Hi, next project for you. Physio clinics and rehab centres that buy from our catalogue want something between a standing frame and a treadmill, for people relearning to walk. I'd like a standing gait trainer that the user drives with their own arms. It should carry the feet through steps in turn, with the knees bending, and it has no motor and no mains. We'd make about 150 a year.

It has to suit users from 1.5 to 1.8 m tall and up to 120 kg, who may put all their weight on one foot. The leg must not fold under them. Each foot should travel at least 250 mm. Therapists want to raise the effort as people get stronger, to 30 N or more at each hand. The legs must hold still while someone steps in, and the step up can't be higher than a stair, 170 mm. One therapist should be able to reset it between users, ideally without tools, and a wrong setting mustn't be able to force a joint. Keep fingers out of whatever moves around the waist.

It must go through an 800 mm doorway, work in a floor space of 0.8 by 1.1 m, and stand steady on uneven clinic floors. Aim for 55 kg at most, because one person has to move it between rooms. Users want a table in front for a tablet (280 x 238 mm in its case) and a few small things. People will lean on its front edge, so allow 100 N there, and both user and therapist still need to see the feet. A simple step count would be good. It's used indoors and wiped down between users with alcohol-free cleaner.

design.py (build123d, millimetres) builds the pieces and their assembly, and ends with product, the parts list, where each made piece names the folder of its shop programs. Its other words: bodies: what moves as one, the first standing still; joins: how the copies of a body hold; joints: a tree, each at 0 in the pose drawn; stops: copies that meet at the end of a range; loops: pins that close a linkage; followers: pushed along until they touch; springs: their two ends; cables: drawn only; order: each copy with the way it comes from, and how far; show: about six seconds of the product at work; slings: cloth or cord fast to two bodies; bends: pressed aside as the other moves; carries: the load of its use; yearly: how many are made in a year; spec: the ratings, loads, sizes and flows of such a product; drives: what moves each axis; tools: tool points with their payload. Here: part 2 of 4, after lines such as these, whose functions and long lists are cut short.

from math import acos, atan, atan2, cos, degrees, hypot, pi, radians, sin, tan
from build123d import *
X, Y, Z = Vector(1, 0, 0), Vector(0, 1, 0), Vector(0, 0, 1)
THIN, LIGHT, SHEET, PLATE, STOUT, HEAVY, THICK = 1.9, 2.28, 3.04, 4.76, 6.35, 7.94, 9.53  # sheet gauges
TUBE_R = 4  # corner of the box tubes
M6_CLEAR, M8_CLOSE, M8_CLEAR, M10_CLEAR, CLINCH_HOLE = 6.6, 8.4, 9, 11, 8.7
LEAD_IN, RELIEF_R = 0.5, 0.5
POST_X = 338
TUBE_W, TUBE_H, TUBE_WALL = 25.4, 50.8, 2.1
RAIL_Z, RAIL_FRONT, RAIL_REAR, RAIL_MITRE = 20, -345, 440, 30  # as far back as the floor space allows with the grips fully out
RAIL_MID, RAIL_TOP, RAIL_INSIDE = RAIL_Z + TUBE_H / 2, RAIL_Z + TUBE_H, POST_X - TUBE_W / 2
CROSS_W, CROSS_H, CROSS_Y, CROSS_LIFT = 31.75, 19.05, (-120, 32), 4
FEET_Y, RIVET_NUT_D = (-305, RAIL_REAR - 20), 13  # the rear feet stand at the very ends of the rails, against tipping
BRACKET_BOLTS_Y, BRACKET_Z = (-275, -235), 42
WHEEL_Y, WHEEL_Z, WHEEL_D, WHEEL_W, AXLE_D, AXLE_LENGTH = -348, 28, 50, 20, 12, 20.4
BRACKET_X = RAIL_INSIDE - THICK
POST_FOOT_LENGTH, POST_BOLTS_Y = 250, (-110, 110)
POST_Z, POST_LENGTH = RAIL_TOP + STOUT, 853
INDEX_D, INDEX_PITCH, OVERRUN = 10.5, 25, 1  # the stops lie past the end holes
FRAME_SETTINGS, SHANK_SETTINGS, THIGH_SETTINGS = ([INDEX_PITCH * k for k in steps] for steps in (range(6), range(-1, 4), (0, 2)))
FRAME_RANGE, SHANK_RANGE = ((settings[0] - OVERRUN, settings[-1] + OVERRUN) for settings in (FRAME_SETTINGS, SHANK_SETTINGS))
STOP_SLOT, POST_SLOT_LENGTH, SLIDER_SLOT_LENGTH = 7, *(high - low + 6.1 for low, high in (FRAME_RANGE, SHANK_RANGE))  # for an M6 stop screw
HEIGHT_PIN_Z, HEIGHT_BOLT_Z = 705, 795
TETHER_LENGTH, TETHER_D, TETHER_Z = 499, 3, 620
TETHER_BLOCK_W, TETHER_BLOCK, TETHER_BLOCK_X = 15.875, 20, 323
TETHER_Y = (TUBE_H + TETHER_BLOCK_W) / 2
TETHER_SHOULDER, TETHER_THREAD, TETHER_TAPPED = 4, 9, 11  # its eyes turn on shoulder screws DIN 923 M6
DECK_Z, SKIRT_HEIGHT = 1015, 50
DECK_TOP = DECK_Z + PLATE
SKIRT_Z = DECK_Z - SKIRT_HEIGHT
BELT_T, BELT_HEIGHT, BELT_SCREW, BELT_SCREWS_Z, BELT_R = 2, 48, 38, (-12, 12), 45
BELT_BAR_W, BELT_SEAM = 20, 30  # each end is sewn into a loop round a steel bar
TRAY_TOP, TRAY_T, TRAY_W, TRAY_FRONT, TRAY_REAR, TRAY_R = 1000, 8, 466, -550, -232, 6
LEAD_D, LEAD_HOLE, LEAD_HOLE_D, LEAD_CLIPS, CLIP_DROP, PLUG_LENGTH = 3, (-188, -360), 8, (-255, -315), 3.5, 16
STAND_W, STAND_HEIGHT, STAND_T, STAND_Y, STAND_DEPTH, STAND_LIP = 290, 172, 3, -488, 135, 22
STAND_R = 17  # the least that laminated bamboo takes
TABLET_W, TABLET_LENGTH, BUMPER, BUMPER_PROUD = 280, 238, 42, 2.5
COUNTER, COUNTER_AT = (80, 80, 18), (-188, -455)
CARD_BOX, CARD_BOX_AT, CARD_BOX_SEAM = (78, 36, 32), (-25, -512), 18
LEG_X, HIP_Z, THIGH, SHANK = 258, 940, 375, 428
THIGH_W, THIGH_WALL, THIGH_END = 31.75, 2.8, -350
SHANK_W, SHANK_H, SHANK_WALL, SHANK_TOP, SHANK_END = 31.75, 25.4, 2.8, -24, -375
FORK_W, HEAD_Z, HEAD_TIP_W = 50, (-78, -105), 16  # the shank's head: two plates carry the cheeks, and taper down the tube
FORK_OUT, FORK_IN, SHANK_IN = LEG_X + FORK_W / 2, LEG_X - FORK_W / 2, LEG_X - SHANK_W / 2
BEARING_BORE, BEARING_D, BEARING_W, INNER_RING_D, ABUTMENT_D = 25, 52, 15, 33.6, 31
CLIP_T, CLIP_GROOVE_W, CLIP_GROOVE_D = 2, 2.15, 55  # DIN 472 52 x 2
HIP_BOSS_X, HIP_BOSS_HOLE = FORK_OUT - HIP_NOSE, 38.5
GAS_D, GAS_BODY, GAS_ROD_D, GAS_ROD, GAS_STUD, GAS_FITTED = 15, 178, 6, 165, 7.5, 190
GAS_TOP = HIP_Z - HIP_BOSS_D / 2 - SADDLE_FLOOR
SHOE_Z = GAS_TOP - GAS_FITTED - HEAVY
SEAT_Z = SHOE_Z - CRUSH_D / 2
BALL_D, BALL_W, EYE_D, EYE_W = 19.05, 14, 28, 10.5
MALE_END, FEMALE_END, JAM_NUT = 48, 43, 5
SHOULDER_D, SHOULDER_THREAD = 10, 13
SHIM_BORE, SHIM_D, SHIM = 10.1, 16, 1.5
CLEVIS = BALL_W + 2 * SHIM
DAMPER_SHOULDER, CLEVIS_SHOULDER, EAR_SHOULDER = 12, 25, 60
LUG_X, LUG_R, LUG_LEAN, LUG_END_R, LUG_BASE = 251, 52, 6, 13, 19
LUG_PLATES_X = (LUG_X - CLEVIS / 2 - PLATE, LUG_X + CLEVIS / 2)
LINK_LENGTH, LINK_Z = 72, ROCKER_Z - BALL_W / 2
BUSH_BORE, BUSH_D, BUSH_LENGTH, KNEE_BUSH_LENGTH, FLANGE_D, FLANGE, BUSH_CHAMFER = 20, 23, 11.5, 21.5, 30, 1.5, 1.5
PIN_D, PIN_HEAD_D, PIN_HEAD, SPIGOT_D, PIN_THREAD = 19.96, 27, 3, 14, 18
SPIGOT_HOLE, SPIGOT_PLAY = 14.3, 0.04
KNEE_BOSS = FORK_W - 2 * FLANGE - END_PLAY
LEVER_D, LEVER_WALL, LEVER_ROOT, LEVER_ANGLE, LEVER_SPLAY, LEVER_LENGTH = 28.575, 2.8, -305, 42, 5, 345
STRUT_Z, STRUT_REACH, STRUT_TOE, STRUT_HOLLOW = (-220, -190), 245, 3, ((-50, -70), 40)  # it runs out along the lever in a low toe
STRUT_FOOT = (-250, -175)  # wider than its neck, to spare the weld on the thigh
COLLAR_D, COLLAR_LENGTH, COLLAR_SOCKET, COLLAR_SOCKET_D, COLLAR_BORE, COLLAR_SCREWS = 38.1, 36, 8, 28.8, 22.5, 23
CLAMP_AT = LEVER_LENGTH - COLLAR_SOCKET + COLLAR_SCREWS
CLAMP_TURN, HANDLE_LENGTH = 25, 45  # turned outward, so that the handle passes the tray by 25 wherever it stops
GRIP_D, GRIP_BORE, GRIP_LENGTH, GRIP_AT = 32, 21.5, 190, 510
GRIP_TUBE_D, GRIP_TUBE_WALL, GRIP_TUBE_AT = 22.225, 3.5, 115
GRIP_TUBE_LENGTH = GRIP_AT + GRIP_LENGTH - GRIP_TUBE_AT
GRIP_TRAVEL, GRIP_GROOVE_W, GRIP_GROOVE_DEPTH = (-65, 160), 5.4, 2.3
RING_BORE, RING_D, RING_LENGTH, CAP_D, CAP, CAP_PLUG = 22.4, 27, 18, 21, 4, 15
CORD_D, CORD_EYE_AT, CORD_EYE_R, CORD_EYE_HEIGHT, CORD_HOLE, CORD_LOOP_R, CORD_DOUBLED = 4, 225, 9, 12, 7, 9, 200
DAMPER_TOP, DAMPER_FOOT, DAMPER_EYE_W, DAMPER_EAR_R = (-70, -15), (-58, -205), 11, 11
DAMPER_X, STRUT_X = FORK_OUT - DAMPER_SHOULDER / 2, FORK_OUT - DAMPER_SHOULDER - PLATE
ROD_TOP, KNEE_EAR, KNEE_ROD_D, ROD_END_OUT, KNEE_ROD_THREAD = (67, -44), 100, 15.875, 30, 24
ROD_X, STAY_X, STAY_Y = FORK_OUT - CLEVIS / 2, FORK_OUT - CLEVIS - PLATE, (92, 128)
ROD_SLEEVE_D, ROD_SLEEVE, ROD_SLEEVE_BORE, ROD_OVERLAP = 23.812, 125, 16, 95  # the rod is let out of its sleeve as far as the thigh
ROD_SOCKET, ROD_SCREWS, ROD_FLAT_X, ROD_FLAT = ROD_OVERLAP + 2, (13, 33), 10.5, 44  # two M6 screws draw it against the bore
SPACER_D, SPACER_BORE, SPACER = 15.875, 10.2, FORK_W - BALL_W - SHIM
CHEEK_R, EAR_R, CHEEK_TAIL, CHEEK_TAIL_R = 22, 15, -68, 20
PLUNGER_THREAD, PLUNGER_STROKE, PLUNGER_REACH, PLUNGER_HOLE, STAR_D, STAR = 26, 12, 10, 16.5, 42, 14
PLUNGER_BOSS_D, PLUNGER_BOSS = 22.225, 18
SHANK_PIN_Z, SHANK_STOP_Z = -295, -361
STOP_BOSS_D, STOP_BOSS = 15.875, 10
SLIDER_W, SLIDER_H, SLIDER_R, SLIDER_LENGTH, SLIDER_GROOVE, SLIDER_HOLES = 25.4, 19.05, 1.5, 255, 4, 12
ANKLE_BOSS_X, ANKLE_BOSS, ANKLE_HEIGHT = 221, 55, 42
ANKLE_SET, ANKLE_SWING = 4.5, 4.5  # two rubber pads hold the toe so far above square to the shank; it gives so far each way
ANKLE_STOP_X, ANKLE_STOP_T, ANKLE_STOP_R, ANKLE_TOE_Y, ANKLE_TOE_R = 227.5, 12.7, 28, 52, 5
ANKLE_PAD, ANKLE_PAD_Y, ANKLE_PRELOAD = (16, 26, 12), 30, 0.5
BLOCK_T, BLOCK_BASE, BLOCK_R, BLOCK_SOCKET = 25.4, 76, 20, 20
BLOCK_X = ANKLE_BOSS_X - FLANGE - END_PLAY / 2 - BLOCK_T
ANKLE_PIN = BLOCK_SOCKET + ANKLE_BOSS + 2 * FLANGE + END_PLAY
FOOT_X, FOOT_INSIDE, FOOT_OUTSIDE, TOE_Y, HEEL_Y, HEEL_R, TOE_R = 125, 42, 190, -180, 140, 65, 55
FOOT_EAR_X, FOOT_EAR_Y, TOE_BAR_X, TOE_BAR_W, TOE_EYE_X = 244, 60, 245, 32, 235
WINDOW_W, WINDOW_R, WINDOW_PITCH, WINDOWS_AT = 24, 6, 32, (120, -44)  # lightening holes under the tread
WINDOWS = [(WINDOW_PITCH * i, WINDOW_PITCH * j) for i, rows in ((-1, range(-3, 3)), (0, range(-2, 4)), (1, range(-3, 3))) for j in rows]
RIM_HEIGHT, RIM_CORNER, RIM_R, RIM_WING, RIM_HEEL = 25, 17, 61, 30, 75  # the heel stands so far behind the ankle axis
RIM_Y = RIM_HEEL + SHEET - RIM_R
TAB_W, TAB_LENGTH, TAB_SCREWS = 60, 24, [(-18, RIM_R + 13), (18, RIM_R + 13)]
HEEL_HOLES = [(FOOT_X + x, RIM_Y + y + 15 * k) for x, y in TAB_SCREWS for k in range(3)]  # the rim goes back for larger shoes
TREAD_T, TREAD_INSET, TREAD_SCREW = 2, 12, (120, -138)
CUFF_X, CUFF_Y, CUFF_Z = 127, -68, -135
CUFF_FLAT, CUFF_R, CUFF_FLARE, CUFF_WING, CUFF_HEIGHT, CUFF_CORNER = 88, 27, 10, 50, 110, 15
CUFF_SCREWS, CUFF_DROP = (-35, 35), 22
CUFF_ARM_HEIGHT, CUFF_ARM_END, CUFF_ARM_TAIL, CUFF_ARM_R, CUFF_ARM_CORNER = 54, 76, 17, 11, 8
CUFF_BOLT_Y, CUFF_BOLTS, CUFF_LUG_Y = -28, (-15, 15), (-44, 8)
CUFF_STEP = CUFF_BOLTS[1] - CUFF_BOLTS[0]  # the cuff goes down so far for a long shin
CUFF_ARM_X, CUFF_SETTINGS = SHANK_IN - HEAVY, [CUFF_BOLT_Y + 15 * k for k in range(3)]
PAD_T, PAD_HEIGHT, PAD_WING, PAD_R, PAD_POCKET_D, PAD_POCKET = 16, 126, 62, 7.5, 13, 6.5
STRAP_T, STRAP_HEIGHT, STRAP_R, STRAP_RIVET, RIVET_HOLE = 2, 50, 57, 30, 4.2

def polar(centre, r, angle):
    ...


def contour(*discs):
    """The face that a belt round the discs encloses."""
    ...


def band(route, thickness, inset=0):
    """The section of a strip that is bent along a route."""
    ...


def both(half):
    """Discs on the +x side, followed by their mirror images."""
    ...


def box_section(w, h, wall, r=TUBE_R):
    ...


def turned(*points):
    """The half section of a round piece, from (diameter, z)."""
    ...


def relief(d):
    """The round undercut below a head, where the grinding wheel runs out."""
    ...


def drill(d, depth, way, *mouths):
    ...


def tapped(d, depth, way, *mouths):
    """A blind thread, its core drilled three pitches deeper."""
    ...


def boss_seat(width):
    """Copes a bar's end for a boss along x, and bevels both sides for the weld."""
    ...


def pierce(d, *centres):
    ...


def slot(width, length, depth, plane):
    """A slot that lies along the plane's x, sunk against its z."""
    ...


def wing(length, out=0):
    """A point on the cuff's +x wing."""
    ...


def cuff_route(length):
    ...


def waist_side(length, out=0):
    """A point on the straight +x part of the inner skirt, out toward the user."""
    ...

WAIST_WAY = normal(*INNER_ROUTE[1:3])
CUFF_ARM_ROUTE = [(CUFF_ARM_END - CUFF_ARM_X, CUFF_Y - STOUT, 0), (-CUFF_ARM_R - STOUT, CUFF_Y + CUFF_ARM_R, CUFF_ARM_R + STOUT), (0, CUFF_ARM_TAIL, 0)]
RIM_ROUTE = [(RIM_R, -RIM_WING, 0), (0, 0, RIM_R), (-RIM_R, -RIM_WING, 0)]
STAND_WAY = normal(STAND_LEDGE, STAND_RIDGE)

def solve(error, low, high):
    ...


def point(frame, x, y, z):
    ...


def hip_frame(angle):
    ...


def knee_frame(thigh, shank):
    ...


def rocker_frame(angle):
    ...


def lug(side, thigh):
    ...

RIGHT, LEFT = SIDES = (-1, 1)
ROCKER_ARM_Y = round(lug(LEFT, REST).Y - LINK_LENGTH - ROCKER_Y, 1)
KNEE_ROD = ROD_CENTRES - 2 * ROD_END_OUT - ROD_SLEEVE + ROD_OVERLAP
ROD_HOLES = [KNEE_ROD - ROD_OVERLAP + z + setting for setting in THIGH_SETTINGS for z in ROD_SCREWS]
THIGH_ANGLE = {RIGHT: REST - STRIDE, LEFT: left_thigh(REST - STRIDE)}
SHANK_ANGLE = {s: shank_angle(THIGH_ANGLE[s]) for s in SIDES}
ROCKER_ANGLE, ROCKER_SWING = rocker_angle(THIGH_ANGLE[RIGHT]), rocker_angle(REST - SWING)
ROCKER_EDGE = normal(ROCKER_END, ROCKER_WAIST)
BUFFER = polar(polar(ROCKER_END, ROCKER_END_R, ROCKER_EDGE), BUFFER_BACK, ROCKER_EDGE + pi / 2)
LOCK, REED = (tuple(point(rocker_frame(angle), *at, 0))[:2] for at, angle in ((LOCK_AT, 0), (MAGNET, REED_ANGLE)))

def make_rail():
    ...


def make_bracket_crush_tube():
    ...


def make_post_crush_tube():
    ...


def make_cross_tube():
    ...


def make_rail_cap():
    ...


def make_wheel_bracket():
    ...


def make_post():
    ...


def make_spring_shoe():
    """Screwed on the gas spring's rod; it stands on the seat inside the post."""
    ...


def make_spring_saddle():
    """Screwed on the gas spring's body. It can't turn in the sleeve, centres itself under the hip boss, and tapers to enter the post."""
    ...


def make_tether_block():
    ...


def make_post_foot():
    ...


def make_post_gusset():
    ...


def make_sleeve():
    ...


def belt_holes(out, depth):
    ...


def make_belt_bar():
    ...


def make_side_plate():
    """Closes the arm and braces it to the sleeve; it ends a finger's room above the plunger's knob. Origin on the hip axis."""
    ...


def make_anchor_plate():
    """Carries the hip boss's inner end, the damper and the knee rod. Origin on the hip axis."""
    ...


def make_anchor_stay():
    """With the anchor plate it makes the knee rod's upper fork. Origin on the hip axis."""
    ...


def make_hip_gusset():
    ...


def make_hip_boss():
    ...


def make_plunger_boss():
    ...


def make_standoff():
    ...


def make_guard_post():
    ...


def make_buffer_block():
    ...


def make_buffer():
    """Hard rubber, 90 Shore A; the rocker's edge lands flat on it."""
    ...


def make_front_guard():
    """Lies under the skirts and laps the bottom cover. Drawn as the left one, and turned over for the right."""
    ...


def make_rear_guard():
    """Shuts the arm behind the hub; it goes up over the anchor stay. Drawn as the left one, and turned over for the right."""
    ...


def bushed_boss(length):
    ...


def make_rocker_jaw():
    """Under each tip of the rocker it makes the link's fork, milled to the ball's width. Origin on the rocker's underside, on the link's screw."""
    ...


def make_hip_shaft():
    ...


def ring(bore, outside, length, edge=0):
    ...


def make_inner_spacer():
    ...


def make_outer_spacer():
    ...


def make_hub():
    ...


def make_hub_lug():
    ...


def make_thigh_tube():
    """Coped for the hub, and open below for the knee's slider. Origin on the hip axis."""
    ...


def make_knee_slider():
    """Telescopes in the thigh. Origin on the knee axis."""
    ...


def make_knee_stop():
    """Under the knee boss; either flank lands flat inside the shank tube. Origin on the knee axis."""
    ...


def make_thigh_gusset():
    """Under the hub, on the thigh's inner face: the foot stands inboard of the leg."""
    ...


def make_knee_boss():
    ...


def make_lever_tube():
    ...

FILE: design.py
def make_lever_strut():
    """Ties the lever to the thigh and takes the damper's rod. Origin on the hip axis."""
    slope, face = atan(tan(radians(LEVER_ANGLE)) * cos(radians(LEVER_SPLAY))), -THIGH_W / 2
    low = (face - (STRUT_Z[0] - LEVER_ROOT) * tan(slope) + LEVER_D / 2 / cos(slope), STRUT_Z[0], 0)
    toe = [(*polar(polar((face, LEVER_ROOT), STRUT_REACH, pi / 2 + slope), LEVER_D / 2 + out, slope), 0) for out in (STRUT_TOE, 0)]
    hollow, r = STRUT_HOLLOW
    with BuildPart() as strut:
        extrude(contour(low, (face, STRUT_FOOT[0], 0), (face, STRUT_FOOT[1], 0), *((y, STRUT_Z[1] + r, -r) for y in hollow), *toe), amount=PLATE)
        pierce(8, DAMPER_FOOT)  # M8
    return strut.part


def make_lever_collar():
    c = LEAD_IN
    with BuildPart() as collar:
        revolve(turned((COLLAR_SOCKET_D, 0), (COLLAR_D - 2 * c, 0), (COLLAR_D, c), (COLLAR_D, COLLAR_LENGTH - 2 * c), (COLLAR_D - 4 * c, COLLAR_LENGTH),
                       (COLLAR_BORE + 2 * c, COLLAR_LENGTH), (COLLAR_BORE, COLLAR_LENGTH - c), (COLLAR_BORE, COLLAR_SOCKET), (COLLAR_SOCKET_D, COLLAR_SOCKET)))
        drill(8, COLLAR_D / 2, (0, 1, 0), (0, -COLLAR_D / 2, COLLAR_SCREWS))  # M8, clamp handle
        drill(5, COLLAR_D / 2, (-1, 0, 0), (COLLAR_D / 2, 0, COLLAR_SCREWS))  # M5, stop screw
    return collar.part


def make_cord_eye():
    with BuildPart() as eye:
        extrude(contour((-12, 0, 0), (12, 0, 0), (0, CORD_EYE_HEIGHT, CORD_EYE_R)), amount=PLATE)
        pierce(CORD_HOLE, (0, CORD_EYE_HEIGHT))
    return eye.part


GRIP_GROOVE_Z, GRIP_GROOVE = CLAMP_AT - GRIP_TUBE_AT - sum(GRIP_TRAVEL) / 2, GRIP_TRAVEL[1] - GRIP_TRAVEL[0] + 5.1


def make_grip_tube():
    """One tube from inside the lever to the top of the foam grip."""
    with BuildPart() as tube:
        with BuildSketch():
            Circle(GRIP_TUBE_D / 2)
            Circle(GRIP_TUBE_D / 2 - GRIP_TUBE_WALL, mode=Mode.SUBTRACT)
        extrude(amount=GRIP_TUBE_LENGTH)
        chamfer(tube.edges().filter_by(GeomType.CIRCLE).group_by(SortBy.RADIUS)[-1], 2 * LEAD_IN)
        slot(GRIP_GROOVE_W, GRIP_GROOVE, GRIP_GROOVE_DEPTH, Plane((GRIP_TUBE_D / 2, 0, GRIP_GROOVE_Z), (0, 0, 1), (1, 0, 0)))
    return tube.part


# ---------------------------------------------------------------- knee and shank
def make_knee_rod():
    with BuildPart() as rod:
        Cylinder(KNEE_ROD_D / 2, KNEE_ROD, align=(Align.CENTER, Align.CENTER, Align.MIN))
        chamfer(rod.edges().filter_by(GeomType.CIRCLE), LEAD_IN)
        tapped(10, KNEE_ROD_THREAD, (0, 0, 1), (0, 0, 0))
        drill(6, KNEE_ROD_D, -X, *((KNEE_ROD_D / 2, 0, z) for z in ROD_HOLES))  # M6
    return rod.part


def make_rod_sleeve():
    """The knee rod's lower part, with a flat for the screws' heads. Origin in its mouth."""
    d, bore, c = ROD_SLEEVE_D, ROD_SLEEVE_BORE, LEAD_IN
    with BuildPart() as sleeve:
        revolve(turned((bore + 2 * c, 0), (d - 2 * c, 0), (d, c), (d, ROD_SLEEVE - c), (d - 2 * c, ROD_SLEEVE), (0, ROD_SLEEVE), (0, ROD_SOCKET), (bore, ROD_SOCKET), (bore, c)))
        tapped(10, KNEE_ROD_THREAD, -Z, (0, 0, ROD_SLEEVE))
        with Locations((ROD_FLAT_X, 0, 0)):
            Box(d, d, ROD_FLAT, align=(Align.MIN, Align.CENTER, Align.MIN), mode=Mode.SUBTRACT)
        drill(M6_CLEAR, ROD_FLAT_X, -X, *((ROD_FLAT_X, 0, z) for z in ROD_SCREWS))
    return sleeve.part


def make_spacer():
    return ring(SPACER_BORE, SPACER_D, SPACER, LEAD_IN)


def headed_pin(length, spigot=0):
    """Origin under the head; tapped M8 at its end."""
    c, end, small = LEAD_IN, length + spigot, SPIGOT_D - SPIGOT_PLAY
    tip = [(small, length), (small, end - c), (small - 2 * c, end)] if spigot else []
    with BuildPart() as pin:
        revolve(turned((0, -PIN_HEAD), (PIN_HEAD_D - 4 * c, -PIN_HEAD), (PIN_HEAD_D, 2 * c - PIN_HEAD), (PIN_HEAD_D, 0), (PIN_D, 0), (PIN_D, length - c), (PIN_D - 2 * c, length), *tip, (0, end)) - relief(PIN_D))
        tapped(8, PIN_THREAD, (0, 0, -1), (0, 0, end))
    return pin.part


KNEE_PIN, KNEE_SPIGOT = PLATE + FORK_W + 0.2, 4.3


def make_knee_pin():
    return headed_pin(KNEE_PIN, KNEE_SPIGOT)


def make_ankle_pin():
    """Its head takes the tether's screw."""
    with BuildPart() as pin:
        add(headed_pin(ANKLE_PIN))
        tapped(6, TETHER_TAPPED, Z, (0, 0, -PIN_HEAD))
    return pin.part


def make_shank_tube():
    """Origin on the knee axis."""
    with BuildPart() as tube:
        extrude(Plane.XY.offset(SHANK_END) * box_section(SHANK_W, SHANK_H, SHANK_WALL), amount=SHANK_TOP - SHANK_END)
        drill(PLUNGER_HOLE, 2 * SHANK_WALL, (0, -1, 0), (0, SHANK_H / 2, SHANK_PIN_Z))
        drill(M6_CLEAR, 2 * SHANK_WALL, (0, -1, 0), (0, SHANK_H / 2, SHANK_STOP_Z))
    return tube.part


def make_head_plate():
    """On the front and on the back of the shank, between the cheeks. Origin on the knee axis."""
    waist, tip = HEAD_Z
    with BuildPart() as plate:
        extrude(contour(*both([(HEAD_TIP_W / 2 - 4, tip + 4, 4), (FORK_W / 2, waist, 0), (FORK_W / 2, SHANK_TOP, 0)])), amount=SHEET)
    return plate.part


def make_cuff_lug():
    """Lapped on the shank's inner face, so that no bolt passes through the tube."""
    with BuildPart() as ear:
        with BuildSketch():
            with Locations((sum(CUFF_LUG_Y) / 2, -CUFF_STEP / 2)):
                RectangleRounded(CUFF_LUG_Y[1] - CUFF_LUG_Y[0], CUFF_ARM_HEIGHT + CUFF_STEP, 5)
        extrude(amount=HEAVY)
        pierce(M8_CLEAR, *((CUFF_BOLT_Y, z) for z in (CUFF_BOLTS[0] - CUFF_STEP, *CUFF_BOLTS)))
    return ear.part


def make_stop_boss():
    with BuildPart() as boss:
        Cylinder(STOP_BOSS_D / 2, STOP_BOSS, align=(Align.CENTER, Align.CENTER, Align.MIN))
        chamfer(boss.edges().sort_by(Axis.Z)[-1], LEAD_IN)
        pierce(6, (0, 0))  # M6
    return boss.part


def cheek(pivot):
    with BuildPart() as plate:
        extrude(contour((0, 0, CHEEK_R), (0, CHEEK_TAIL, CHEEK_TAIL_R), (KNEE_EAR, 0, EAR_R)), amount=PLATE)
        pierce(pivot, (0, 0))
        pierce(SHOULDER_D, (KNEE_EAR, 0))
    return plate.part


def make_outer_cheek():
    return cheek(BUSH_BORE)


def make_inner_cheek():
    return cheek(SPIGOT_D)


# ---------------------------------------------------------------- ankle and foot
GROOVE_Z = SHANK + SHANK_STOP_Z + sum(SHANK_RANGE) / 2
SLIDER_INDEX = [SHANK + SHANK_PIN_Z + setting for setting in SHANK_SETTINGS]


def make_slider():
    """Telescopes in the shank. Origin on the ankle axis."""
    with BuildPart() as slider:
        with BuildSketch():
            RectangleRounded(SLIDER_W, SLIDER_H, SLIDER_R)
        extrude(amount=SLIDER_LENGTH)
        boss_seat(SLIDER_W)
        drill(INDEX_D, SLIDER_HOLES, (0, -1, 0), *((0, SLIDER_H / 2, z) for z in SLIDER_INDEX))
        slot(STOP_SLOT, SLIDER_SLOT_LENGTH, SLIDER_GROOVE, Plane((0, SLIDER_H / 2, GROOVE_Z), (0, 0, 1), (0, 1, 0)))
    return slider.part


def make_ankle_boss():
    return bushed_boss(ANKLE_BOSS)


def make_ankle_stop():
    """Stands on the footplate's two rubber pads; its toes end the swing once a pad is a third shut."""
    swing, sole_z, r = radians(ANKLE_SWING), ANKLE_PAD[2] - ANKLE_PRELOAD - ANKLE_HEIGHT, 1.5
    toe_z = -(ANKLE_HEIGHT - ANKLE_TOE_R - ANKLE_TOE_Y * sin(swing)) / cos(swing)
    half = [(ANKLE_TOE_Y - ANKLE_TOE_R - r, sole_z - r, -r), (ANKLE_TOE_Y, toe_z, ANKLE_TOE_R)]
    with BuildPart() as stop:
        extrude(contour(*half, (0, 0, ANKLE_STOP_R), *both(half)[2:]), amount=ANKLE_STOP_T)
        pierce(HIP_BOSS_HOLE, (0, 0))
    return stop.part


ANKLE_PAD_OUTLINE = both([(ANKLE_PAD[0] / 2 - 2, k * (ANKLE_PAD[1] / 2 - 2), 2) for k in (-1, 1)])


def make_ankle_pad():
    """Hard rubber, 90 Shore A."""
    with BuildPart() as pad:
        extrude(contour(*ANKLE_PAD_OUTLINE), amount=ANKLE_PAD[2])
    return pad.part


def make_foot_block():
    """Origin on the ankle axis, on the face toward the foot."""
    with BuildPart() as block:
        extrude(contour((-BLOCK_BASE / 2, -ANKLE_HEIGHT, 0), (BLOCK_BASE / 2, -ANKLE_HEIGHT, 0), (BLOCK_BASE / 2, 6 - ANKLE_HEIGHT, 0), (0, 0, BLOCK_R), (-BLOCK_BASE / 2, 6 - ANKLE_HEIGHT, 0)), amount=BLOCK_T)
        drill(BUSH_BORE, BLOCK_SOCKET, (0, 0, -1), (0, 0, BLOCK_T))
        pierce(M8_CLEAR, (0, 0))
    return block.part


def sole(heel_y, inset):
    """Heel and inner toe corner of the footplate."""
    return (FOOT_X, heel_y, HEEL_R - inset), (FOOT_INSIDE + TOE_R, TOE_Y + TOE_R, TOE_R - inset)


def make_footplate():
    """Drawn as the left one, and turned over for the right. Origin under the ankle axis, on the machine's middle."""
    bar, r = TOE_Y + TOE_BAR_W, 10
    with BuildPart() as plate:
        extrude(contour(*sole(HEEL_Y - HEEL_R, 0), (TOE_BAR_X - 4, TOE_Y + 4, 4), (TOE_BAR_X - 4, bar - 4, 4), (FOOT_OUTSIDE + r, bar + r, -r), (FOOT_OUTSIDE + r, -FOOT_EAR_Y - r, -r),
                        (FOOT_EAR_X - 4, 4 - FOOT_EAR_Y, 4), (FOOT_EAR_X - 4, FOOT_EAR_Y - 4, 4), (FOOT_OUTSIDE + r, FOOT_EAR_Y + r, -r)), amount=HEAVY)
        pierce(6, TREAD_SCREW, *HEEL_HOLES)  # M6
        with BuildSketch():
            with Locations(WINDOWS_AT), Locations(*WINDOWS):
                RectangleRounded(WINDOW_W, WINDOW_W, WINDOW_R)
        extrude(amount=HEAVY, mode=Mode.SUBTRACT)
    return plate.part


def make_heel_rim():
    with BuildPart() as rim:
        extrude(band(RIM_ROUTE, SHEET), amount=RIM_HEIGHT / 2, both=True)
        fillet(rim.edges().group_by(Axis.Y)[0].group_by(Axis.Z)[-1], RIM_CORNER)
    return rim.part


def make_heel_tab():
    """Welded behind the heel rim, and screwed to the footplate. Origin at the rim's centre."""
    with BuildPart() as tab:
        with BuildSketch():
            with Locations((0, RIM_R)):
                RectangleRounded(TAB_W, 2 * TAB_LENGTH, 8)
            Circle(RIM_R, mode=Mode.SUBTRACT)
        extrude(amount=SHEET)
        pierce(M6_CLEAR, *TAB_SCREWS)
    return tab.part


TREAD_OUTLINE = [*sole(RIM_Y, TREAD_INSET), (FOOT_OUTSIDE - TREAD_INSET - 5, TOE_Y + TREAD_INSET + 5, 5)]


def make_tread():
    with BuildPart() as tread:
        extrude(contour(*TREAD_OUTLINE), amount=TREAD_T)
        pierce(M6_CLEAR, TREAD_SCREW)
    return tread.part


# ---------------------------------------------------------------- cuff
def make_cuff_arm():
    """Origin on the lug's inner face."""
    with BuildPart() as arm:
        extrude(band(CUFF_ARM_ROUTE, STOUT), amount=CUFF_ARM_HEIGHT / 2, both=True)
        fillet(arm.edges().filter_by(Axis.Y).group_by(Axis.X)[0] + arm.edges().filter_by(Axis.X).group_by(Axis.Y)[-1], CUFF_ARM_CORNER)
        drill(M8_CLEAR, STOUT, (-1, 0, 0), *((0, y, z) for y in CUFF_SETTINGS for z in CUFF_BOLTS))
        drill(M6_CLEAR, STOUT, (0, -1, 0), *((CUFF_X - CUFF_ARM_X + x, CUFF_Y, 0) for x in CUFF_SCREWS))
    return arm.part


def rivet_holes(out):
    x, y = wing(STRAP_RIVET, out)
    for s in SIDES:
        drill(RIVET_HOLE, 3, (-s * cos(radians(CUFF_FLARE)), sin(radians(CUFF_FLARE)), 0), (s * x, y, 0))


def make_cuff_shell():
    with BuildPart() as shell:
        extrude(band(cuff_route(CUFF_WING), THIN), amount=CUFF_HEIGHT / 2, both=True)
        fillet(shell.edges().filter_by(lambda e: abs(e.length - THIN) < 0.01 and e.center().Y > wing(CUFF_WING)[1] - 1), CUFF_CORNER)
        drill(CLINCH_HOLE, THIN, (0, 1, 0), *((x, 0, CUFF_DROP) for x in CUFF_SCREWS))
        rivet_holes(0)
    return shell.part


def make_shin_pad():
    """Polyurethane foam with an integral, washable skin."""
    with BuildPart() as pad:
        extrude(band(cuff_route(PAD_WING), PAD_T, THIN), amount=PAD_HEIGHT / 2, both=True)
        fillet(pad.edges().filter_by(lambda e: abs(e.center().Z) > 1 or e.center().Y > wing(PAD_WING)[1] - 1), PAD_R)
        with Locations(*(Plane((x, THIN - 1, CUFF_DROP), z_dir=(0, 1, 0)) for x in CUFF_SCREWS)):
            Cone(PAD_POCKET_D / 2 + 0.5, PAD_POCKET_D / 2, PAD_POCKET + 1, align=(Align.CENTER, Align.CENTER, Align.MIN), mode=Mode.SUBTRACT)
    return pad.part


# ---------------------------------------------------------------- bought parts
WASHER = {4: (4.3, 9, 0.8), 6: (6.4, 18, 1.6), 8: (8.4, 16, 1.6), 10: (10.5, 20, 2)}
END_WASHER_D, END_WASHER = 24, 2  # ISO 7093 M8
NUT_FLATS = {6: 10, 8: 13, 10: 16}


def hexagon(flats, z=0):
    return Face(Wire.make_polygon([(*polar((0, 0), flats / 2 / cos(pi / 6), k * pi / 3), z) for k in range(6)]))


def button_screw(d, length):
    head, height, key = {5: (9.5, 2.75, 3), 6: (10.5, 3.3, 4), 8: (14, 4.4, 5), 10: (17.5, 5.5, 6)}[d]
    with BuildPart() as screw:
        with BuildSketch(Plane.XZ):
            with BuildLine():
                Polyline((0.35 * d, height), (0, height), (0, -length), (d / 2 - 0.6, -length), (d / 2, 0.6 - length), (d / 2, 0), (head / 2, 0), (head / 2, 0.15 * height))
                RadiusArc((head / 2, 0.15 * height), (0.35 * d, height), -0.55 * head)
            make_face()
        revolve()
        extrude(hexagon(key, height), amount=-0.6 * height, mode=Mode.SUBTRACT)
    return screw.part


def cap_screw(d, length, head, height, key, shoulder=0):
    """With a shoulder: ISO 7379, 10 mm across."""
    neck = [(d, -shoulder), (9.98, -shoulder), (9.98, 0)] if shoulder else [(d, 0)]
    with BuildPart() as screw:
        revolve(turned((0, -length), (d - 1.2, -length), (d, 0.6 - length), *neck, (head, 0), (head, height - 1), (head - 2, height), (0, height)))
        extrude(hexagon(key, height), amount=-0.55 * height, mode=Mode.SUBTRACT)
    return screw.part


def shoulder_screw(shoulder):
    return cap_screw(8, shoulder + SHOULDER_THREAD, 16, 7, 5, shoulder)


def nut(d, height, collar=0):
    with BuildPart() as part:
        extrude(hexagon(NUT_FLATS[d]), amount=height)
        if collar:
            revolve(turned((0, height), (0.94 * NUT_FLATS[d], height), (0.8 * NUT_FLATS[d], height + collar), (0, height + collar)))
        pierce(d, (0, 0))
    return part.part


def round_part(*points):
    with BuildPart() as part:
        revolve(turned(*points))
    return part.part


def make_rivet(grip=STRAP_T + THIN + WASHER[4][2]):
    return round_part((0, 2.4), (4.4, 1.7), (7, 0), (4, 0), (4, -grip), (7, -grip), (4.4, -grip - 1.7), (0, -grip - 2.4))


def make_bush(length):
    """Origin under the flange."""
    return round_part((BUSH_BORE, FLANGE), (FLANGE_D, FLANGE), (FLANGE_D, 0), (BUSH_D, 0), (BUSH_D, FLANGE - length), (BUSH_BORE, FLANGE - length))


def make_circlip():
    with BuildPart() as clip:
        with BuildSketch():
            Circle(CLIP_GROOVE_D / 2 - 0.05)
            Circle(23.5, mode=Mode.SUBTRACT)
            with Locations((0, CLIP_GROOVE_D / 2)):
                Rectangle(10, 14, mode=Mode.SUBTRACT)
        extrude(amount=CLIP_T)
    return clip.part


def make_tube_plug():
    ribs = TUBE_WALL - 0.04
    with BuildPart() as plug:
        with BuildSketch():
            RectangleRounded(TUBE_W, TUBE_H, TUBE_R)
        extrude(amount=5)
        fillet(plug.edges().group_by(Axis.Z)[-1], 2)
        extrude(box_section(TUBE_W - 2 * ribs, TUBE_H - 2 * ribs, 1.5, TUBE_R - ribs), amount=-12)
    return plug.part


def make_levelling_foot():
    with BuildPart() as foot:
        revolve(turned((0, 0), (40, 0), (40, 4), (22, 8), (10, 8), (10, 44), (0, 44)))
        extrude(hexagon(14, 8), amount=4)
    return foot.part


def make_wheel():
    with BuildPart() as wheel:
        revolve(turned((AXLE_D + 0.1, 0), (20, 0), (22, 3), (34, 3), (36, 0), (WHEEL_D, 0), (WHEEL_D, WHEEL_W), (36, WHEEL_W), (34, WHEEL_W - 3), (22, WHEEL_W - 3), (20, WHEEL_W), (AXLE_D + 0.1, WHEEL_W)))
        fillet(wheel.edges().filter_by(GeomType.CIRCLE).group_by(SortBy.RADIUS)[-1], 4)
    return wheel.part


def rod_end(female):
    """The ball's centre is the origin and its bore lies along z; the shank points along x."""
    with BuildPart() as end:
        Cylinder(EYE_D / 2, EYE_W)
        with BuildSketch(Plane.YZ.offset(11)):
            Circle(5)
        extrude(amount=(FEMALE_END if female else MALE_END) - 11)
        if female:
            revolve(Plane.YZ * turned((0, 13), (10.2, 13), (13, 19), (15, 24), (15, FEMALE_END - 6.5), (19, FEMALE_END - 6.5), (19, FEMALE_END), (0, FEMALE_END)), Axis.X)
            drill(10, 21, (-1, 0, 0), (FEMALE_END, 0, 0))
        Sphere(BALL_D / 2 + 0.06, mode=Mode.SUBTRACT)
    return end.part


def make_ball():
    with BuildPart() as ball:
        Sphere(BALL_D / 2)
        Box(BALL_D + 2, BALL_D + 2, BALL_W, mode=Mode.INTERSECT)
        pierce(10, (0, 0))
    return ball.part


def damper_half(*profile):
    """The eye is the origin and its bore lies along z; the damper runs along x."""
    with BuildPart() as half:
        Cylinder(11, DAMPER_EYE_W)
        revolve(Plane.YZ * turned(*profile), Axis.X)
        pierce(10.05, (0, 0))
    return half.part


def make_damper_body():
    return damper_half((0, 9), (10, 9), (10, 17), (21, 18), (25, 22), (25, 96), (28, 96), (28, 114), (22, 118), (8.08, 118), (8.08, 30), (0, 30))


def make_damper_rod():
    return damper_half((0, 9), (10, 9), (10, 16), (8, 16), (8, 118), (0, 118))


def make_gas_spring():
    """Origin on the shoulder of its stud; it hangs down."""
    bore = GAS_ROD_D + 0.08
    return round_part((0, GAS_STUD), (6, GAS_STUD), (6, 0), (GAS_D - 4, 0), (GAS_D, -2), (GAS_D, 2 - GAS_BODY), (GAS_D - 4, -GAS_BODY), (bore, -GAS_BODY), (bore, -12), (0, -12))


def make_gas_spring_rod():
    """Origin on the shoulder of its stud."""
    return round_part((0, -GAS_STUD), (6, -GAS_STUD), (6, 0), (10, 0), (10, 3), (GAS_ROD_D, 3), (GAS_ROD_D, GAS_ROD), (0, GAS_ROD))


def make_plunger():
    """The threaded sleeve with its star grip. Origin on the nose, which clamps."""
    top = PLUNGER_THREAD + STAR
    with BuildPart() as body:
        revolve(turned((0, 0), (14.4, 0), (16, 0.8), (16, PLUNGER_THREAD), (22, PLUNGER_THREAD), (STAR_D, PLUNGER_THREAD + 4), (STAR_D, top - 2), (STAR_D - 4, top), (0, top)))
        with PolarLocations(STAR_D / 2 + 3, 6):
            Hole(7)
        pierce(10.06, (0, 0))
    return body.part


def pull_pin(tip, seat):
    return round_part((0, tip), (8.6, tip), (10, tip + 1), (10, seat), (16, seat), (14, seat + 10), (25, seat + 15), (25, seat + 19), (18, seat + 22), (0, seat + 23))


def make_lock_plunger():
    with BuildPart() as body:
        Cylinder(8, PLUNGER_THREAD, align=(Align.CENTER, Align.CENTER, Align.MAX))
        extrude(hexagon(19), amount=8)
        pierce(10.06, (0, 0))
    return body.part


def make_clamp_handle():
    """Origin at the stud's tip."""
    with BuildPart() as handle:
        revolve(turned((0, 0), (6, 0), (8, 1), (8, 16), (14, 16), (17, 24), (17, 38), (13, 41), (0, 41)))
        with BuildSketch(Plane.YZ.offset(4)):
            with Locations((0, 32)):
                RectangleRounded(12, 10, 3)
        with BuildSketch(Plane.YZ.offset(HANDLE_LENGTH)):
            with Locations((0, 42)):
                RectangleRounded(13, 6, 2.5)
        loft()
    return handle.part


def make_foam_grip():
    with BuildPart() as grip:
        revolve(turned((GRIP_BORE, 0), (GRIP_D, 0), (GRIP_D, GRIP_LENGTH), (GRIP_BORE, GRIP_LENGTH)))
        fillet(grip.edges().filter_by(GeomType.CIRCLE).group_by(SortBy.RADIUS)[-1], 4)
    return grip.part


def make_grip_cap():
    """Origin on the tube's end."""
    return round_part((0, -12), (CAP_PLUG - 2, -12), (CAP_PLUG, -10), (CAP_PLUG, 0), (CAP_D, 0), (CAP_D, CAP - 2), (CAP_D - 5, CAP), (0, CAP))


def toe_cord(length):
    """Shock cord with a knotted loop at each end, doubled above its cord lock."""
    lock, low, high = length - CORD_DOUBLED, 2 * CORD_LOOP_R - 3, length - 2 * CORD_LOOP_R + 3
    with BuildPart() as cord:
        revolve(turned((0, low), (7, low), (7, low + 14), (CORD_D, low + 16), (CORD_D, lock - 55), (7, lock - 45), (7, high), (0, high)))
        with Locations(*(Plane((0, 0, z), z_dir=Y, x_dir=X) for z in (CORD_LOOP_R, length - CORD_LOOP_R))):
            Torus(CORD_LOOP_R, CORD_D / 2)
        with Locations(Plane((0, 0, lock), z_dir=X)):
            Cylinder(6, 36)
    return cord.part


def make_tether_screw():
    with BuildPart() as screw:
        end = -TETHER_SHOULDER - TETHER_THREAD
        revolve(turned((0, end), (4.8, end), (6, end + 0.6), (6, -TETHER_SHOULDER), (7.98, -TETHER_SHOULDER), (7.98, 0), (13, 0), (13, 2.6), (12, 3.1), (0, 3.1)))
        with Locations((0, 0, 3.1)):
            Box(14, 1.6, 3, mode=Mode.SUBTRACT)
    return screw.part


def tether(chord):
    """Cord with a spliced eye on a thimble at each end, as it hangs slack between eyes that lie so far apart along x."""
    neck, splice = 13, 38
    free = TETHER_LENGTH - 2 * splice
    bow = solve(lambda a: 2 * splice * cos(a) + free * sin(a) / a - chord, 0.01, 1.5)
    r = free / bow / 2
    ends = [Plane.XY.shift_origin((x, 0)).rotated((0, 0, angle)) for x, angle in ((0, degrees(bow)), (chord, 180 - degrees(bow)))]
    with BuildPart() as cord:
        for end in ends:
            extrude(end * contour((0, 0, 7), (neck + 1, 0, 1.4)), amount=0.45 * TETHER_D, both=True)
            with Locations(end * Pos((neck + splice + 1) / 2, 0)):
                Cylinder(0.75 * TETHER_D, splice + 1 - neck, rotation=(0, 90, 0))
        start = ends[0].from_local_coords((splice, 0))
        revolve(Face(Wire.make_circle(TETHER_D / 2, Plane(start, z_dir=ends[0].x_dir))), Axis((chord / 2, start.Y - r * cos(bow), 0), -Z), degrees(2 * bow))
        pierce(8.4, (0, 0), (chord, 0))
    return cord.part


def make_calf_strap():
    half = [(*wing(STRAP_RIVET - 15, STRAP_T), 0), (*wing(85, STRAP_T - STRAP_R), STRAP_R)]
    with BuildPart() as strap:
        extrude(band(both(half), STRAP_T), amount=STRAP_HEIGHT / 2, both=True)
        with Locations((0, half[1][1] + STRAP_R)):
            Box(50, 8, STRAP_HEIGHT + 8)
        rivet_holes(STRAP_T)
    return strap.part

def make_pelvic_belt():
    half = [(*waist_side(BELT_SCREW), 0), (*waist_side(BELT_SCREW + BELT_SEAM + 5, BELT_R), BELT_R)]
    back, r, run = half[1][1] + BELT_R, BELT_T + PLATE / 2, (BELT_BAR_W - PLATE) / 2
    loop = [(*waist_side(BELT_SCREW - run, r), r), (*waist_side(BELT_SCREW + BELT_SEAM, BELT_T), BELT_T), (*waist_side(BELT_SCREW + run, r), r)]
    pocket = [(*waist_side(BELT_SCREW + k * BELT_BAR_W / 2, r + j * PLATE / 2), 0) for k, j in ((-1, -1), (1, -1), (1, 1), (-1, 1))]
    with BuildPart() as belt:
        extrude(band(both(half), BELT_T), amount=BELT_HEIGHT / 2, both=True)
        for discs, mode in ((loop, Mode.ADD), (pocket, Mode.SUBTRACT)):
            for end in (discs, both(discs)[len(discs):]):
                extrude(contour(*end), amount=BELT_HEIGHT / 2, both=True, mode=mode)
        with BuildSketch(Plane.XZ.offset(1 - back)):
            with Locations((0, -30)):
                RectangleRounded(260, 112, 35)
        extrude(amount=20)
        with Locations((0, back + 3)):
            Box(70, 10, BELT_HEIGHT + 8)
        belt_holes(2 * r + 1, 2 * r + 2)
    return belt.part


def casing(size, r, edge, window=None):
    with BuildPart() as case:
        with BuildSketch():
            RectangleRounded(size[0], size[1], r)
        extrude(amount=size[2])
        fillet(case.edges().group_by(Axis.Z)[-1], edge)
        if window:
            with BuildSketch(Plane.XY.offset(size[2])):
                RectangleRounded(*window, 2)
            extrude(amount=-3, mode=Mode.SUBTRACT)
    return case.part


def make_card_box():
    with BuildPart() as box:
        add(casing(CARD_BOX, 4, 2))
        with BuildSketch(Plane.XY.offset(CARD_BOX_SEAM)):
            Rectangle(*CARD_BOX[:2])
            RectangleRounded(CARD_BOX[0] - 2, CARD_BOX[1] - 2, 3, mode=Mode.SUBTRACT)
        extrude(amount=1.5, mode=Mode.SUBTRACT)
    return box.part


def make_step_counter():
    with BuildPart() as counter:
        add(casing(COUNTER, 10, 3, (56, 40)))
        drill(3.5, 15, (0, -1, 0), (0, COUNTER[1] / 2, COUNTER[2] / 2))  # socket for a 3.5 jack plug
    return counter.part


def make_lead_clip():
    """Origin on its adhesive face; the lead runs along y."""
    with BuildPart() as clip:
        Box(16, 16, 1.5, align=(Align.CENTER, Align.CENTER, Align.MAX))
        Box(8, 8, 2 * CLIP_DROP, align=(Align.CENTER, Align.CENTER, Align.MAX))
        drill(LEAD_D + 0.2, 8, (0, 1, 0), (0, -4, -CLIP_DROP))
    return clip.part


def make_tablet():
    r = STAND_R - STAND_T - 0.03
    with BuildPart() as tablet:
        with Locations((0, TABLET_LENGTH / 2 - r, 0)):
            Box(TABLET_W, TABLET_LENGTH, 2 * r)
        fillet(tablet.edges(), r - 0.05)
        with BuildPart() as bumpers:
            with Locations(*((s * (TABLET_W - BUMPER + 2 * BUMPER_PROUD) / 2, TABLET_LENGTH - r - BUMPER / 2 + BUMPER_PROUD) for s in SIDES)):
                Box(BUMPER, BUMPER, 2 * r + 2 * BUMPER_PROUD)
            fillet(bumpers.edges(), 9)
        slot(7, 14, 6, Plane((0, TABLET_LENGTH - r, 0), X, Y))
        with BuildSketch(Plane.XY.offset(r)):
            with Locations((0, TABLET_LENGTH / 2 - r)):
                RectangleRounded(TABLET_W - 50, TABLET_LENGTH - 50, 6)
        extrude(amount=-3, mode=Mode.SUBTRACT)
    return tablet.part


# ---------------------------------------------------------------- places
WORLD, HIPS, ROCKER = Location(), hip_frame(0), rocker_frame(ROCKER_ANGLE)
HIP = {s: hip_frame(THIGH_ANGLE[s]) for s in SIDES}
KNEE = {s: knee_frame(THIGH_ANGLE[s], SHANK_ANGLE[s]) for s in SIDES}
ANKLE = {s: KNEE[s] * Pos(0, 0, -SHANK) for s in SIDES}
FOOT = {s: ANKLE[s] * Rot(-ANKLE_SET, 0, 0) for s in SIDES}
LEVER = {s: HIP[s] * Pos(s * LEG_X, -THIGH_W / 2, LEVER_ROOT) * Rot(0, 0, s * LEVER_SPLAY) * Rot(LEVER_ANGLE, 0, 0) for s in SIDES}
LEVER_TWIST = degrees(atan(tan(radians(LEVER_SPLAY)) / cos(radians(LEVER_ANGLE))))
COLLAR = {s: LEVER[s] * Rot(0, 0, s * CLAMP_TURN) for s in SIDES}
CUFF = {s: KNEE[s] * Pos(s * CUFF_X, CUFF_Y, CUFF_Z - CUFF_DROP) for s in SIDES}
SKIRT_MID = SKIRT_Z + SKIRT_HEIGHT / 2


def way(frame, direction):
    return point(frame, *direction) - frame.position


def on(frame, at, direction, x_dir=None):
    """A piece whose z points in that direction."""
    return frame * Plane(Vector(at), x_dir=x_dir, z_dir=direction).location


def across(frame, s, x, y=0, z=0, out=1):
    """A round piece on side s whose z points outward, or inward."""
    return on(frame, (s * x, y, z), s * out * X, Y)


def upright(frame, s, x, thickness):
    """A plate that stands fore and aft on side s, from x outward."""
    return on(frame, (x if s > 0 else -x - thickness, 0, 0), X, Y)


def flat(frame, s, z, thickness):
    """A level plate, turned over on the right side."""
    return frame * (Pos(0, 0, z) if s > 0 else Pos(0, 0, z + thickness) * Rot(0, 180, 0))


def toward(a, b, bore):
    """A rod end or damper eye at a, whose x points at b."""
    run = (b - a).normalized()
    return Plane(a, x_dir=run, z_dir=bore - run * bore.dot(run)).location


def bushes(boss, length):
    return [boss * Pos(0, 0, length), boss * Rot(180, 0, 0)]


def on_wing(s, k, out):
    x, y = wing(STRAP_RIVET, out)
    return on(CUFF[s], (k * x, y, 0), (k * cos(radians(CUFF_FLARE)), -sin(radians(CUFF_FLARE)), 0))


def on_waist(s, out, z=0, inward=1):
    x, y = waist_side(BELT_SCREW, out)
    return on(WORLD, (s * x, y, SKIRT_MID + z), Vector(s * cos(WAIST_WAY), sin(WAIST_WAY), 0) * inward, Z)


def bolt_end(head, grip, washer=0):
    """Where the washer, or the nut behind it, bears on the far side of a fork."""
    return head * Pos(0, 0, -grip - washer) * Rot(180, 0, 0)


def on_buffer(s, z, out=0):
    """Where the rocker's rear edge lies at the end of its swing."""
    x, y = polar(BUFFER, out, ROCKER_EDGE)
    facing = Vector(s * cos(ROCKER_EDGE), sin(ROCKER_EDGE), 0)
    return on(rocker_frame(s * ROCKER_SWING), (s * x, y, z), facing, Z.cross(facing))


def cord_ends(s):
    low = point(FOOT[s], s * TOE_EYE_X, TOE_Y + TOE_BAR_W / 2, CORD_EYE_HEIGHT - ANKLE_HEIGHT)
    high = point(LEVER[s], 0, -LEVER_D / 2 - CORD_EYE_HEIGHT, CORD_EYE_AT)
    seat = (high - low).normalized() * ((CORD_HOLE - CORD_D) / 2 - 0.45)
    return low + seat, high - seat


def cord_place(s):
    low, high = CORD[s]
    run = (high - low).normalized()
    return Plane(low, x_dir=X - run * run.X, z_dir=run).location


def on_thigh(s, z, out=0):
    return across(HIP[s], s, LEG_X + THIGH_W / 2 + out, 0, z)


def on_rod(s, along):
    """So far down the knee rod from its upper ball; x points to the rear."""
    return on(toward(*ROD[s], X), along * X, X, Y)


def tether_place(s):
    top, foot = TETHER[s]
    run = (foot - top).normalized()
    return Plane(top, x_dir=run, z_dir=run.cross(Y)).location


LUG = {s: lug(s, THIGH_ANGLE[s]) for s in SIDES}
TIP = {s: point(ROCKER, s * LUG_X, ROCKER_ARM_Y, LINK_Z) for s in SIDES}
ROD = {s: (point(HIPS, s * ROD_X, *ROD_TOP), point(KNEE[s], s * ROD_X, KNEE_EAR, 0)) for s in SIDES}
DAMPER = {s: (point(HIPS, s * DAMPER_X, *DAMPER_TOP), point(HIP[s], s * DAMPER_X, *DAMPER_FOOT)) for s in SIDES}
CORD = {s: cord_ends(s) for s in SIDES}
ROD_ENDS = [toward(a, b, X) for s in SIDES for a, b in (ROD[s], ROD[s][::-1])]
LUG_BOLT = {s: across(Pos(0, LUG[s].Y, LUG[s].Z), s, LUG_PLATES_X[0], out=-1) for s in SIDES}
ANCHOR_BOLT = {s: across(HIPS, s, STAY_X, *ROD_TOP, -1) for s in SIDES}
EAR_BOLT = {s: across(KNEE[s], s, FORK_IN - PLATE - WASHER[10][2], KNEE_EAR, out=-1) for s in SIDES}
CLEVIS_GRIP, EAR_GRIP = CLEVIS + 2 * PLATE, FORK_W + 2 * PLATE + WASHER[10][2]  # each 1.5 more than its screw's shoulder
ROD_SLEEVES = {s: on_rod(s, ROD_END_OUT + KNEE_ROD - ROD_OVERLAP) for s in SIDES}
KNEE_AXIS = {s: HIP[s] * Pos(0, 0, -THIGH) for s in SIDES}
ANKLE_PIN_X = BLOCK_X + BLOCK_T - BLOCK_SOCKET + ANKLE_PIN
TETHER_SCREWS = {s: (across(WORLD, s, TETHER_BLOCK_X - TETHER_SHOULDER, TETHER_Y, TETHER_Z, -1), across(FOOT[s], s, ANKLE_PIN_X + PIN_HEAD + TETHER_SHOULDER)) for s in SIDES}
TETHER = {s: [point(screw, 0, 0, -TETHER_SHOULDER / 2) for screw in TETHER_SCREWS[s]] for s in SIDES}
GUARD_Z = SKIRT_Z - LIGHT
HEIGHT_PLUNGER = {s: on(WORLD, (s * POST_X, TUBE_H / 2, HEIGHT_PIN_Z), Y) for s in SIDES}
SHANK_PLUNGER = {s: on(KNEE[s], (s * LEG_X, SLIDER_H / 2, SHANK_PIN_Z), Y) for s in SIDES}
PLUNGERS, LOCK_PLUNGER = [*HEIGHT_PLUNGER.values(), *SHANK_PLUNGER.values()], Pos(*LOCK, DECK_TOP + PLUNGER_BOSS)
KNEE_BOSSES = {s: across(HIP[s], s, LEG_X - KNEE_BOSS / 2, 0, -THIGH) for s in SIDES}
ANKLE_BOSSES = {s: across(ANKLE[s], s, ANKLE_BOSS_X) for s in SIDES}
CLAMP = {s: on(COLLAR[s], (0, -GRIP_TUBE_D / 2, CLAMP_AT), -Y, -s * X) for s in SIDES}
HEEL = {s: FOOT[s] * Pos(s * FOOT_X, RIM_Y, -ANKLE_HEIGHT) for s in SIDES}
SOCKET = Vector(COUNTER_AT[0], COUNTER_AT[1] + COUNTER[1] / 2, TRAY_TOP + COUNTER[2] / 2)
RAIL_NOSE = Vector(0, -cos(radians(RAIL_MITRE)), sin(radians(RAIL_MITRE)))
STAND_UP = Vector(0, -sin(STAND_WAY), cos(STAND_WAY))
STAND_FACE = Vector(0, cos(STAND_WAY), sin(STAND_WAY))
TABLET = on(WORLD, (0, STAND_Y + STAND_DEPTH, TRAY_TOP + STAND_R), STAND_FACE, -X)

if __name__ == "__main__":
    rail, cross_tube, rail_cap, wheel_bracket = make_rail(), make_cross_tube(), make_rail_cap(), make_wheel_bracket()
    bracket_crush_tube, post_crush_tube, buffer_block, buffer = make_bracket_crush_tube(), make_post_crush_tube(), make_buffer_block(), make_buffer()
    thigh_gusset, cuff_lug, stop_boss, head_plate = make_thigh_gusset(), make_cuff_lug(), make_stop_boss(), make_head_plate()
    spring_shoe, anchor_stay, rocker_jaw, belt_bar = make_spring_shoe(), make_anchor_stay(), make_rocker_jaw(), make_belt_bar()
    spring_saddle, tether_block, tether_screw = make_spring_saddle(), make_tether_block(), make_tether_screw()
    front_guard, rear_guard, guard_post = make_front_guard(), make_rear_guard(), make_guard_post()
    knee_slider, knee_stop, rod_sleeve = make_knee_slider(), make_knee_stop(), make_rod_sleeve()
    post, post_foot, post_gusset, sleeve = make_post(), make_post_foot(), make_post_gusset(), make_sleeve()
    side_plate, anchor_plate, hip_gusset, hip_boss = make_side_plate(), make_anchor_plate(), make_hip_gusset(), make_hip_boss()
    plunger_boss, standoff, spacer = make_plunger_boss(), make_standoff(), make_spacer()
    hip_shaft, inner_spacer, outer_spacer, hub, hub_lug = make_hip_shaft(), make_inner_spacer(), make_outer_spacer(), make_hub(), make_hub_lug()
    thigh_tube, knee_boss, lever_tube, lever_strut, lever_collar = make_thigh_tube(), make_knee_boss(), make_lever_tube(), make_lever_strut(), make_lever_collar()
    cord_eye, grip_tube, ankle_pad, heel_tab = make_cord_eye(), make_grip_tube(), make_ankle_pad(), make_heel_tab()
    knee_rod, knee_pin, ankle_pin, shank_tube = make_knee_rod(), make_knee_pin(), make_ankle_pin(), make_shank_tube()
    outer_cheek, inner_cheek, slider, ankle_boss, ankle_stop = make_outer_cheek(), make_inner_cheek(), make_slider(), make_ankle_boss(), make_ankle_stop()
    foot_block, footplate, heel_rim, tread = make_foot_block(), make_footplate(), make_heel_rim(), make_tread()
    cuff_arm, cuff_shell, shin_pad, calf_strap = make_cuff_arm(), make_cuff_shell(), make_shin_pad(), make_calf_strap()
    bush, knee_bush, ball, male_end, female_end, circlip = make_bush(BUSH_LENGTH), make_bush(KNEE_BUSH_LENGTH), make_ball(), rod_end(False), rod_end(True), make_circlip()
    inner_ring, outer_ring = ring(BEARING_BORE, INNER_RING_D, BEARING_W), ring(INNER_RING_D + 0.2, BEARING_D, BEARING_W, 0.3)
    damper_body, damper_rod, gas_spring, gas_spring_rod = make_damper_body(), make_damper_rod(), make_gas_spring(), make_gas_spring_rod()
    plunger_body, plunger_pin = make_plunger(), pull_pin(-PLUNGER_REACH, PLUNGER_THREAD + STAR)
    grip_ring, grip_cap = ring(RING_BORE, RING_D, RING_LENGTH, 1), make_grip_cap()
    clamp_handle, foam_grip, tube_plug, levelling_foot, wheel, rivet = make_clamp_handle(), make_foam_grip(), make_tube_plug(), make_levelling_foot(), make_wheel(), make_rivet()
    wheel_sleeve, lead_clip, shim = ring(8, AXLE_D, AXLE_LENGTH), make_lead_clip(), ring(SHIM_BORE, SHIM_D, SHIM)
    lead_plug = round_part((0, -14), (3.5, -13), (3.5, 0), (8, 0), (8, 10), (5, PLUG_LENGTH), (0, PLUG_LENGTH))
    grommet = round_part((4, -1.5), (10, -1.5), (10, 0), (LEAD_HOLE_D, 0), (LEAD_HOLE_D, TRAY_T), (10, TRAY_T), (10, TRAY_T + 1.5), (4, TRAY_T + 1.5))
    rivet_nut = round_part((10, -1.5), (17, -1.5), (17, 0), (RIVET_NUT_D, 0), (RIVET_NUT_D, 17), (10, 17))
    clinch_nut = round_part((6, -0.9), (CLINCH_HOLE, -0.9), (CLINCH_HOLE, 0), (11, 0), (11, 4), (6, 4))
    washer = {d: ring(*sizes) for d, sizes in WASHER.items()}
    end_washer, jam_nut, thin_nut = ring(WASHER[8][0], END_WASHER_D, END_WASHER), nut(10, JAM_NUT), nut(8, 4)
    lock_nut = {6: nut(6, 5.2, 1.8), 8: nut(8, 6.8, 2.4)}
    button = {size: button_screw(*size) for size in ((5, 10), (6, 8), (6, 10), (6, 14), (6, 16), (6, 20), (6, 25), (8, 16), (8, 20), (8, 25), (8, 30), (8, 50), (8, 70))}
    hip_screw = cap_screw(10, 45, 16, 10, 8)
    damper_screw, clevis_screw, ear_screw = map(shoulder_screw, (DAMPER_SHOULDER, CLEVIS_SHOULDER, EAR_SHOULDER))

    assembly = Compound(children=[
        *[Pos(s * POST_X, 0, RAIL_MID) * rail for s in SIDES],  # Rail
        *[Pos(0, y, RAIL_Z + CROSS_LIFT + CROSS_H / 2) * cross_tube for y in CROSS_Y],  # Cross tube
        *[across(WORLD, s, RAIL_INSIDE, y, BRACKET_Z) * bracket_crush_tube for s in SIDES for y in BRACKET_BOLTS_Y],  # Bracket crush tube
        *[Pos(s * POST_X, y, RAIL_Z) * post_crush_tube for s in SIDES for y in POST_BOLTS_Y],  # Post crush tube
        *[on(WORLD, (s * POST_X, RAIL_FRONT, RAIL_MID), RAIL_NOSE, X) * rail_cap for s in SIDES],  # Rail cap
        *[on(WORLD, (s * POST_X, RAIL_REAR, RAIL_MID), Y, X) * tube_plug for s in SIDES],  # Tube plug
        *[Pos(s * POST_X, y, RAIL_Z) * rivet_nut for s in SIDES for y in FEET_Y],  # Rivet nut
        *[Pos(s * POST_X, y, 0) * levelling_foot for s in SIDES for y in FEET_Y],  # Levelling foot
        *[Pos(s * POST_X, y, RAIL_Z - 1.5 - JAM_NUT) * jam_nut for s in SIDES for y in FEET_Y],  # Foot nut
        *[upright(WORLD, s, BRACKET_X, THICK) * wheel_bracket for s in SIDES],  # Wheel bracket
        *[across(WORLD, s, BRACKET_X, y, BRACKET_Z, -1) * button[8, 50] for s in SIDES for y in BRACKET_BOLTS_Y],  # Bracket bolt
        *[across(WORLD, s, RAIL_INSIDE + TUBE_W, y, BRACKET_Z) * end_washer for s in SIDES for y in BRACKET_BOLTS_Y],  # Bracket washer
        *[across(WORLD, s, RAIL_INSIDE + TUBE_W + END_WASHER, y, BRACKET_Z) * lock_nut[8] for s in SIDES for y in BRACKET_BOLTS_Y],  # Bracket nut
        *[across(WORLD, s, BRACKET_X - (AXLE_LENGTH - WHEEL_W) / 2, WHEEL_Y, WHEEL_Z, -1) * wheel for s in SIDES],  # Wheel
        *[across(WORLD, s, BRACKET_X, WHEEL_Y, WHEEL_Z, -1) * wheel_sleeve for s in SIDES],  # Wheel sleeve
        *[across(WORLD, s, BRACKET_X - AXLE_LENGTH, WHEEL_Y, WHEEL_Z, -1) * washer[8] for s in SIDES],  # Wheel washer
        *[across(WORLD, s, BRACKET_X - AXLE_LENGTH - WASHER[8][2], WHEEL_Y, WHEEL_Z, -1) * button[8, 30] for s in SIDES],  # Wheel screw
        *[Pos(s * POST_X, 0, POST_Z) * post for s in SIDES],  # Post
        *[Pos(s * POST_X, 0, RAIL_TOP) * post_foot for s in SIDES],  # Post foot
        *[upright(Pos(0, -TUBE_H / 2, POST_Z), s, POST_X - PLATE / 2, PLATE) * post_gusset for s in SIDES],  # Post gusset
        *[Pos(s * POST_X, y, POST_Z) * button[8, 70] for s in SIDES for y in POST_BOLTS_Y],  # Post bolt
        *[on(WORLD, (s * POST_X, y, RAIL_Z), -Z) * end_washer for s in SIDES for y in POST_BOLTS_Y],  # Post washer
        *[on(WORLD, (s * POST_X, y, RAIL_Z - END_WASHER), -Z) * lock_nut[8] for s in SIDES for y in POST_BOLTS_Y],  # Post nut
        *[across(WORLD, s, RAIL_INSIDE, 0, SEAT_Z) * bracket_crush_tube for s in SIDES],  # Spring seat
        *[Pos(s * POST_X, 0, SHOE_Z) * spring_shoe for s in SIDES],  # Spring shoe
        *[Pos(s * POST_X, 0, GAS_TOP - GAS_FITTED) * gas_spring_rod for s in SIDES],  # Gas spring rod
        *[Pos(s * POST_X, 0, GAS_TOP) * gas_spring for s in SIDES],  # Gas spring
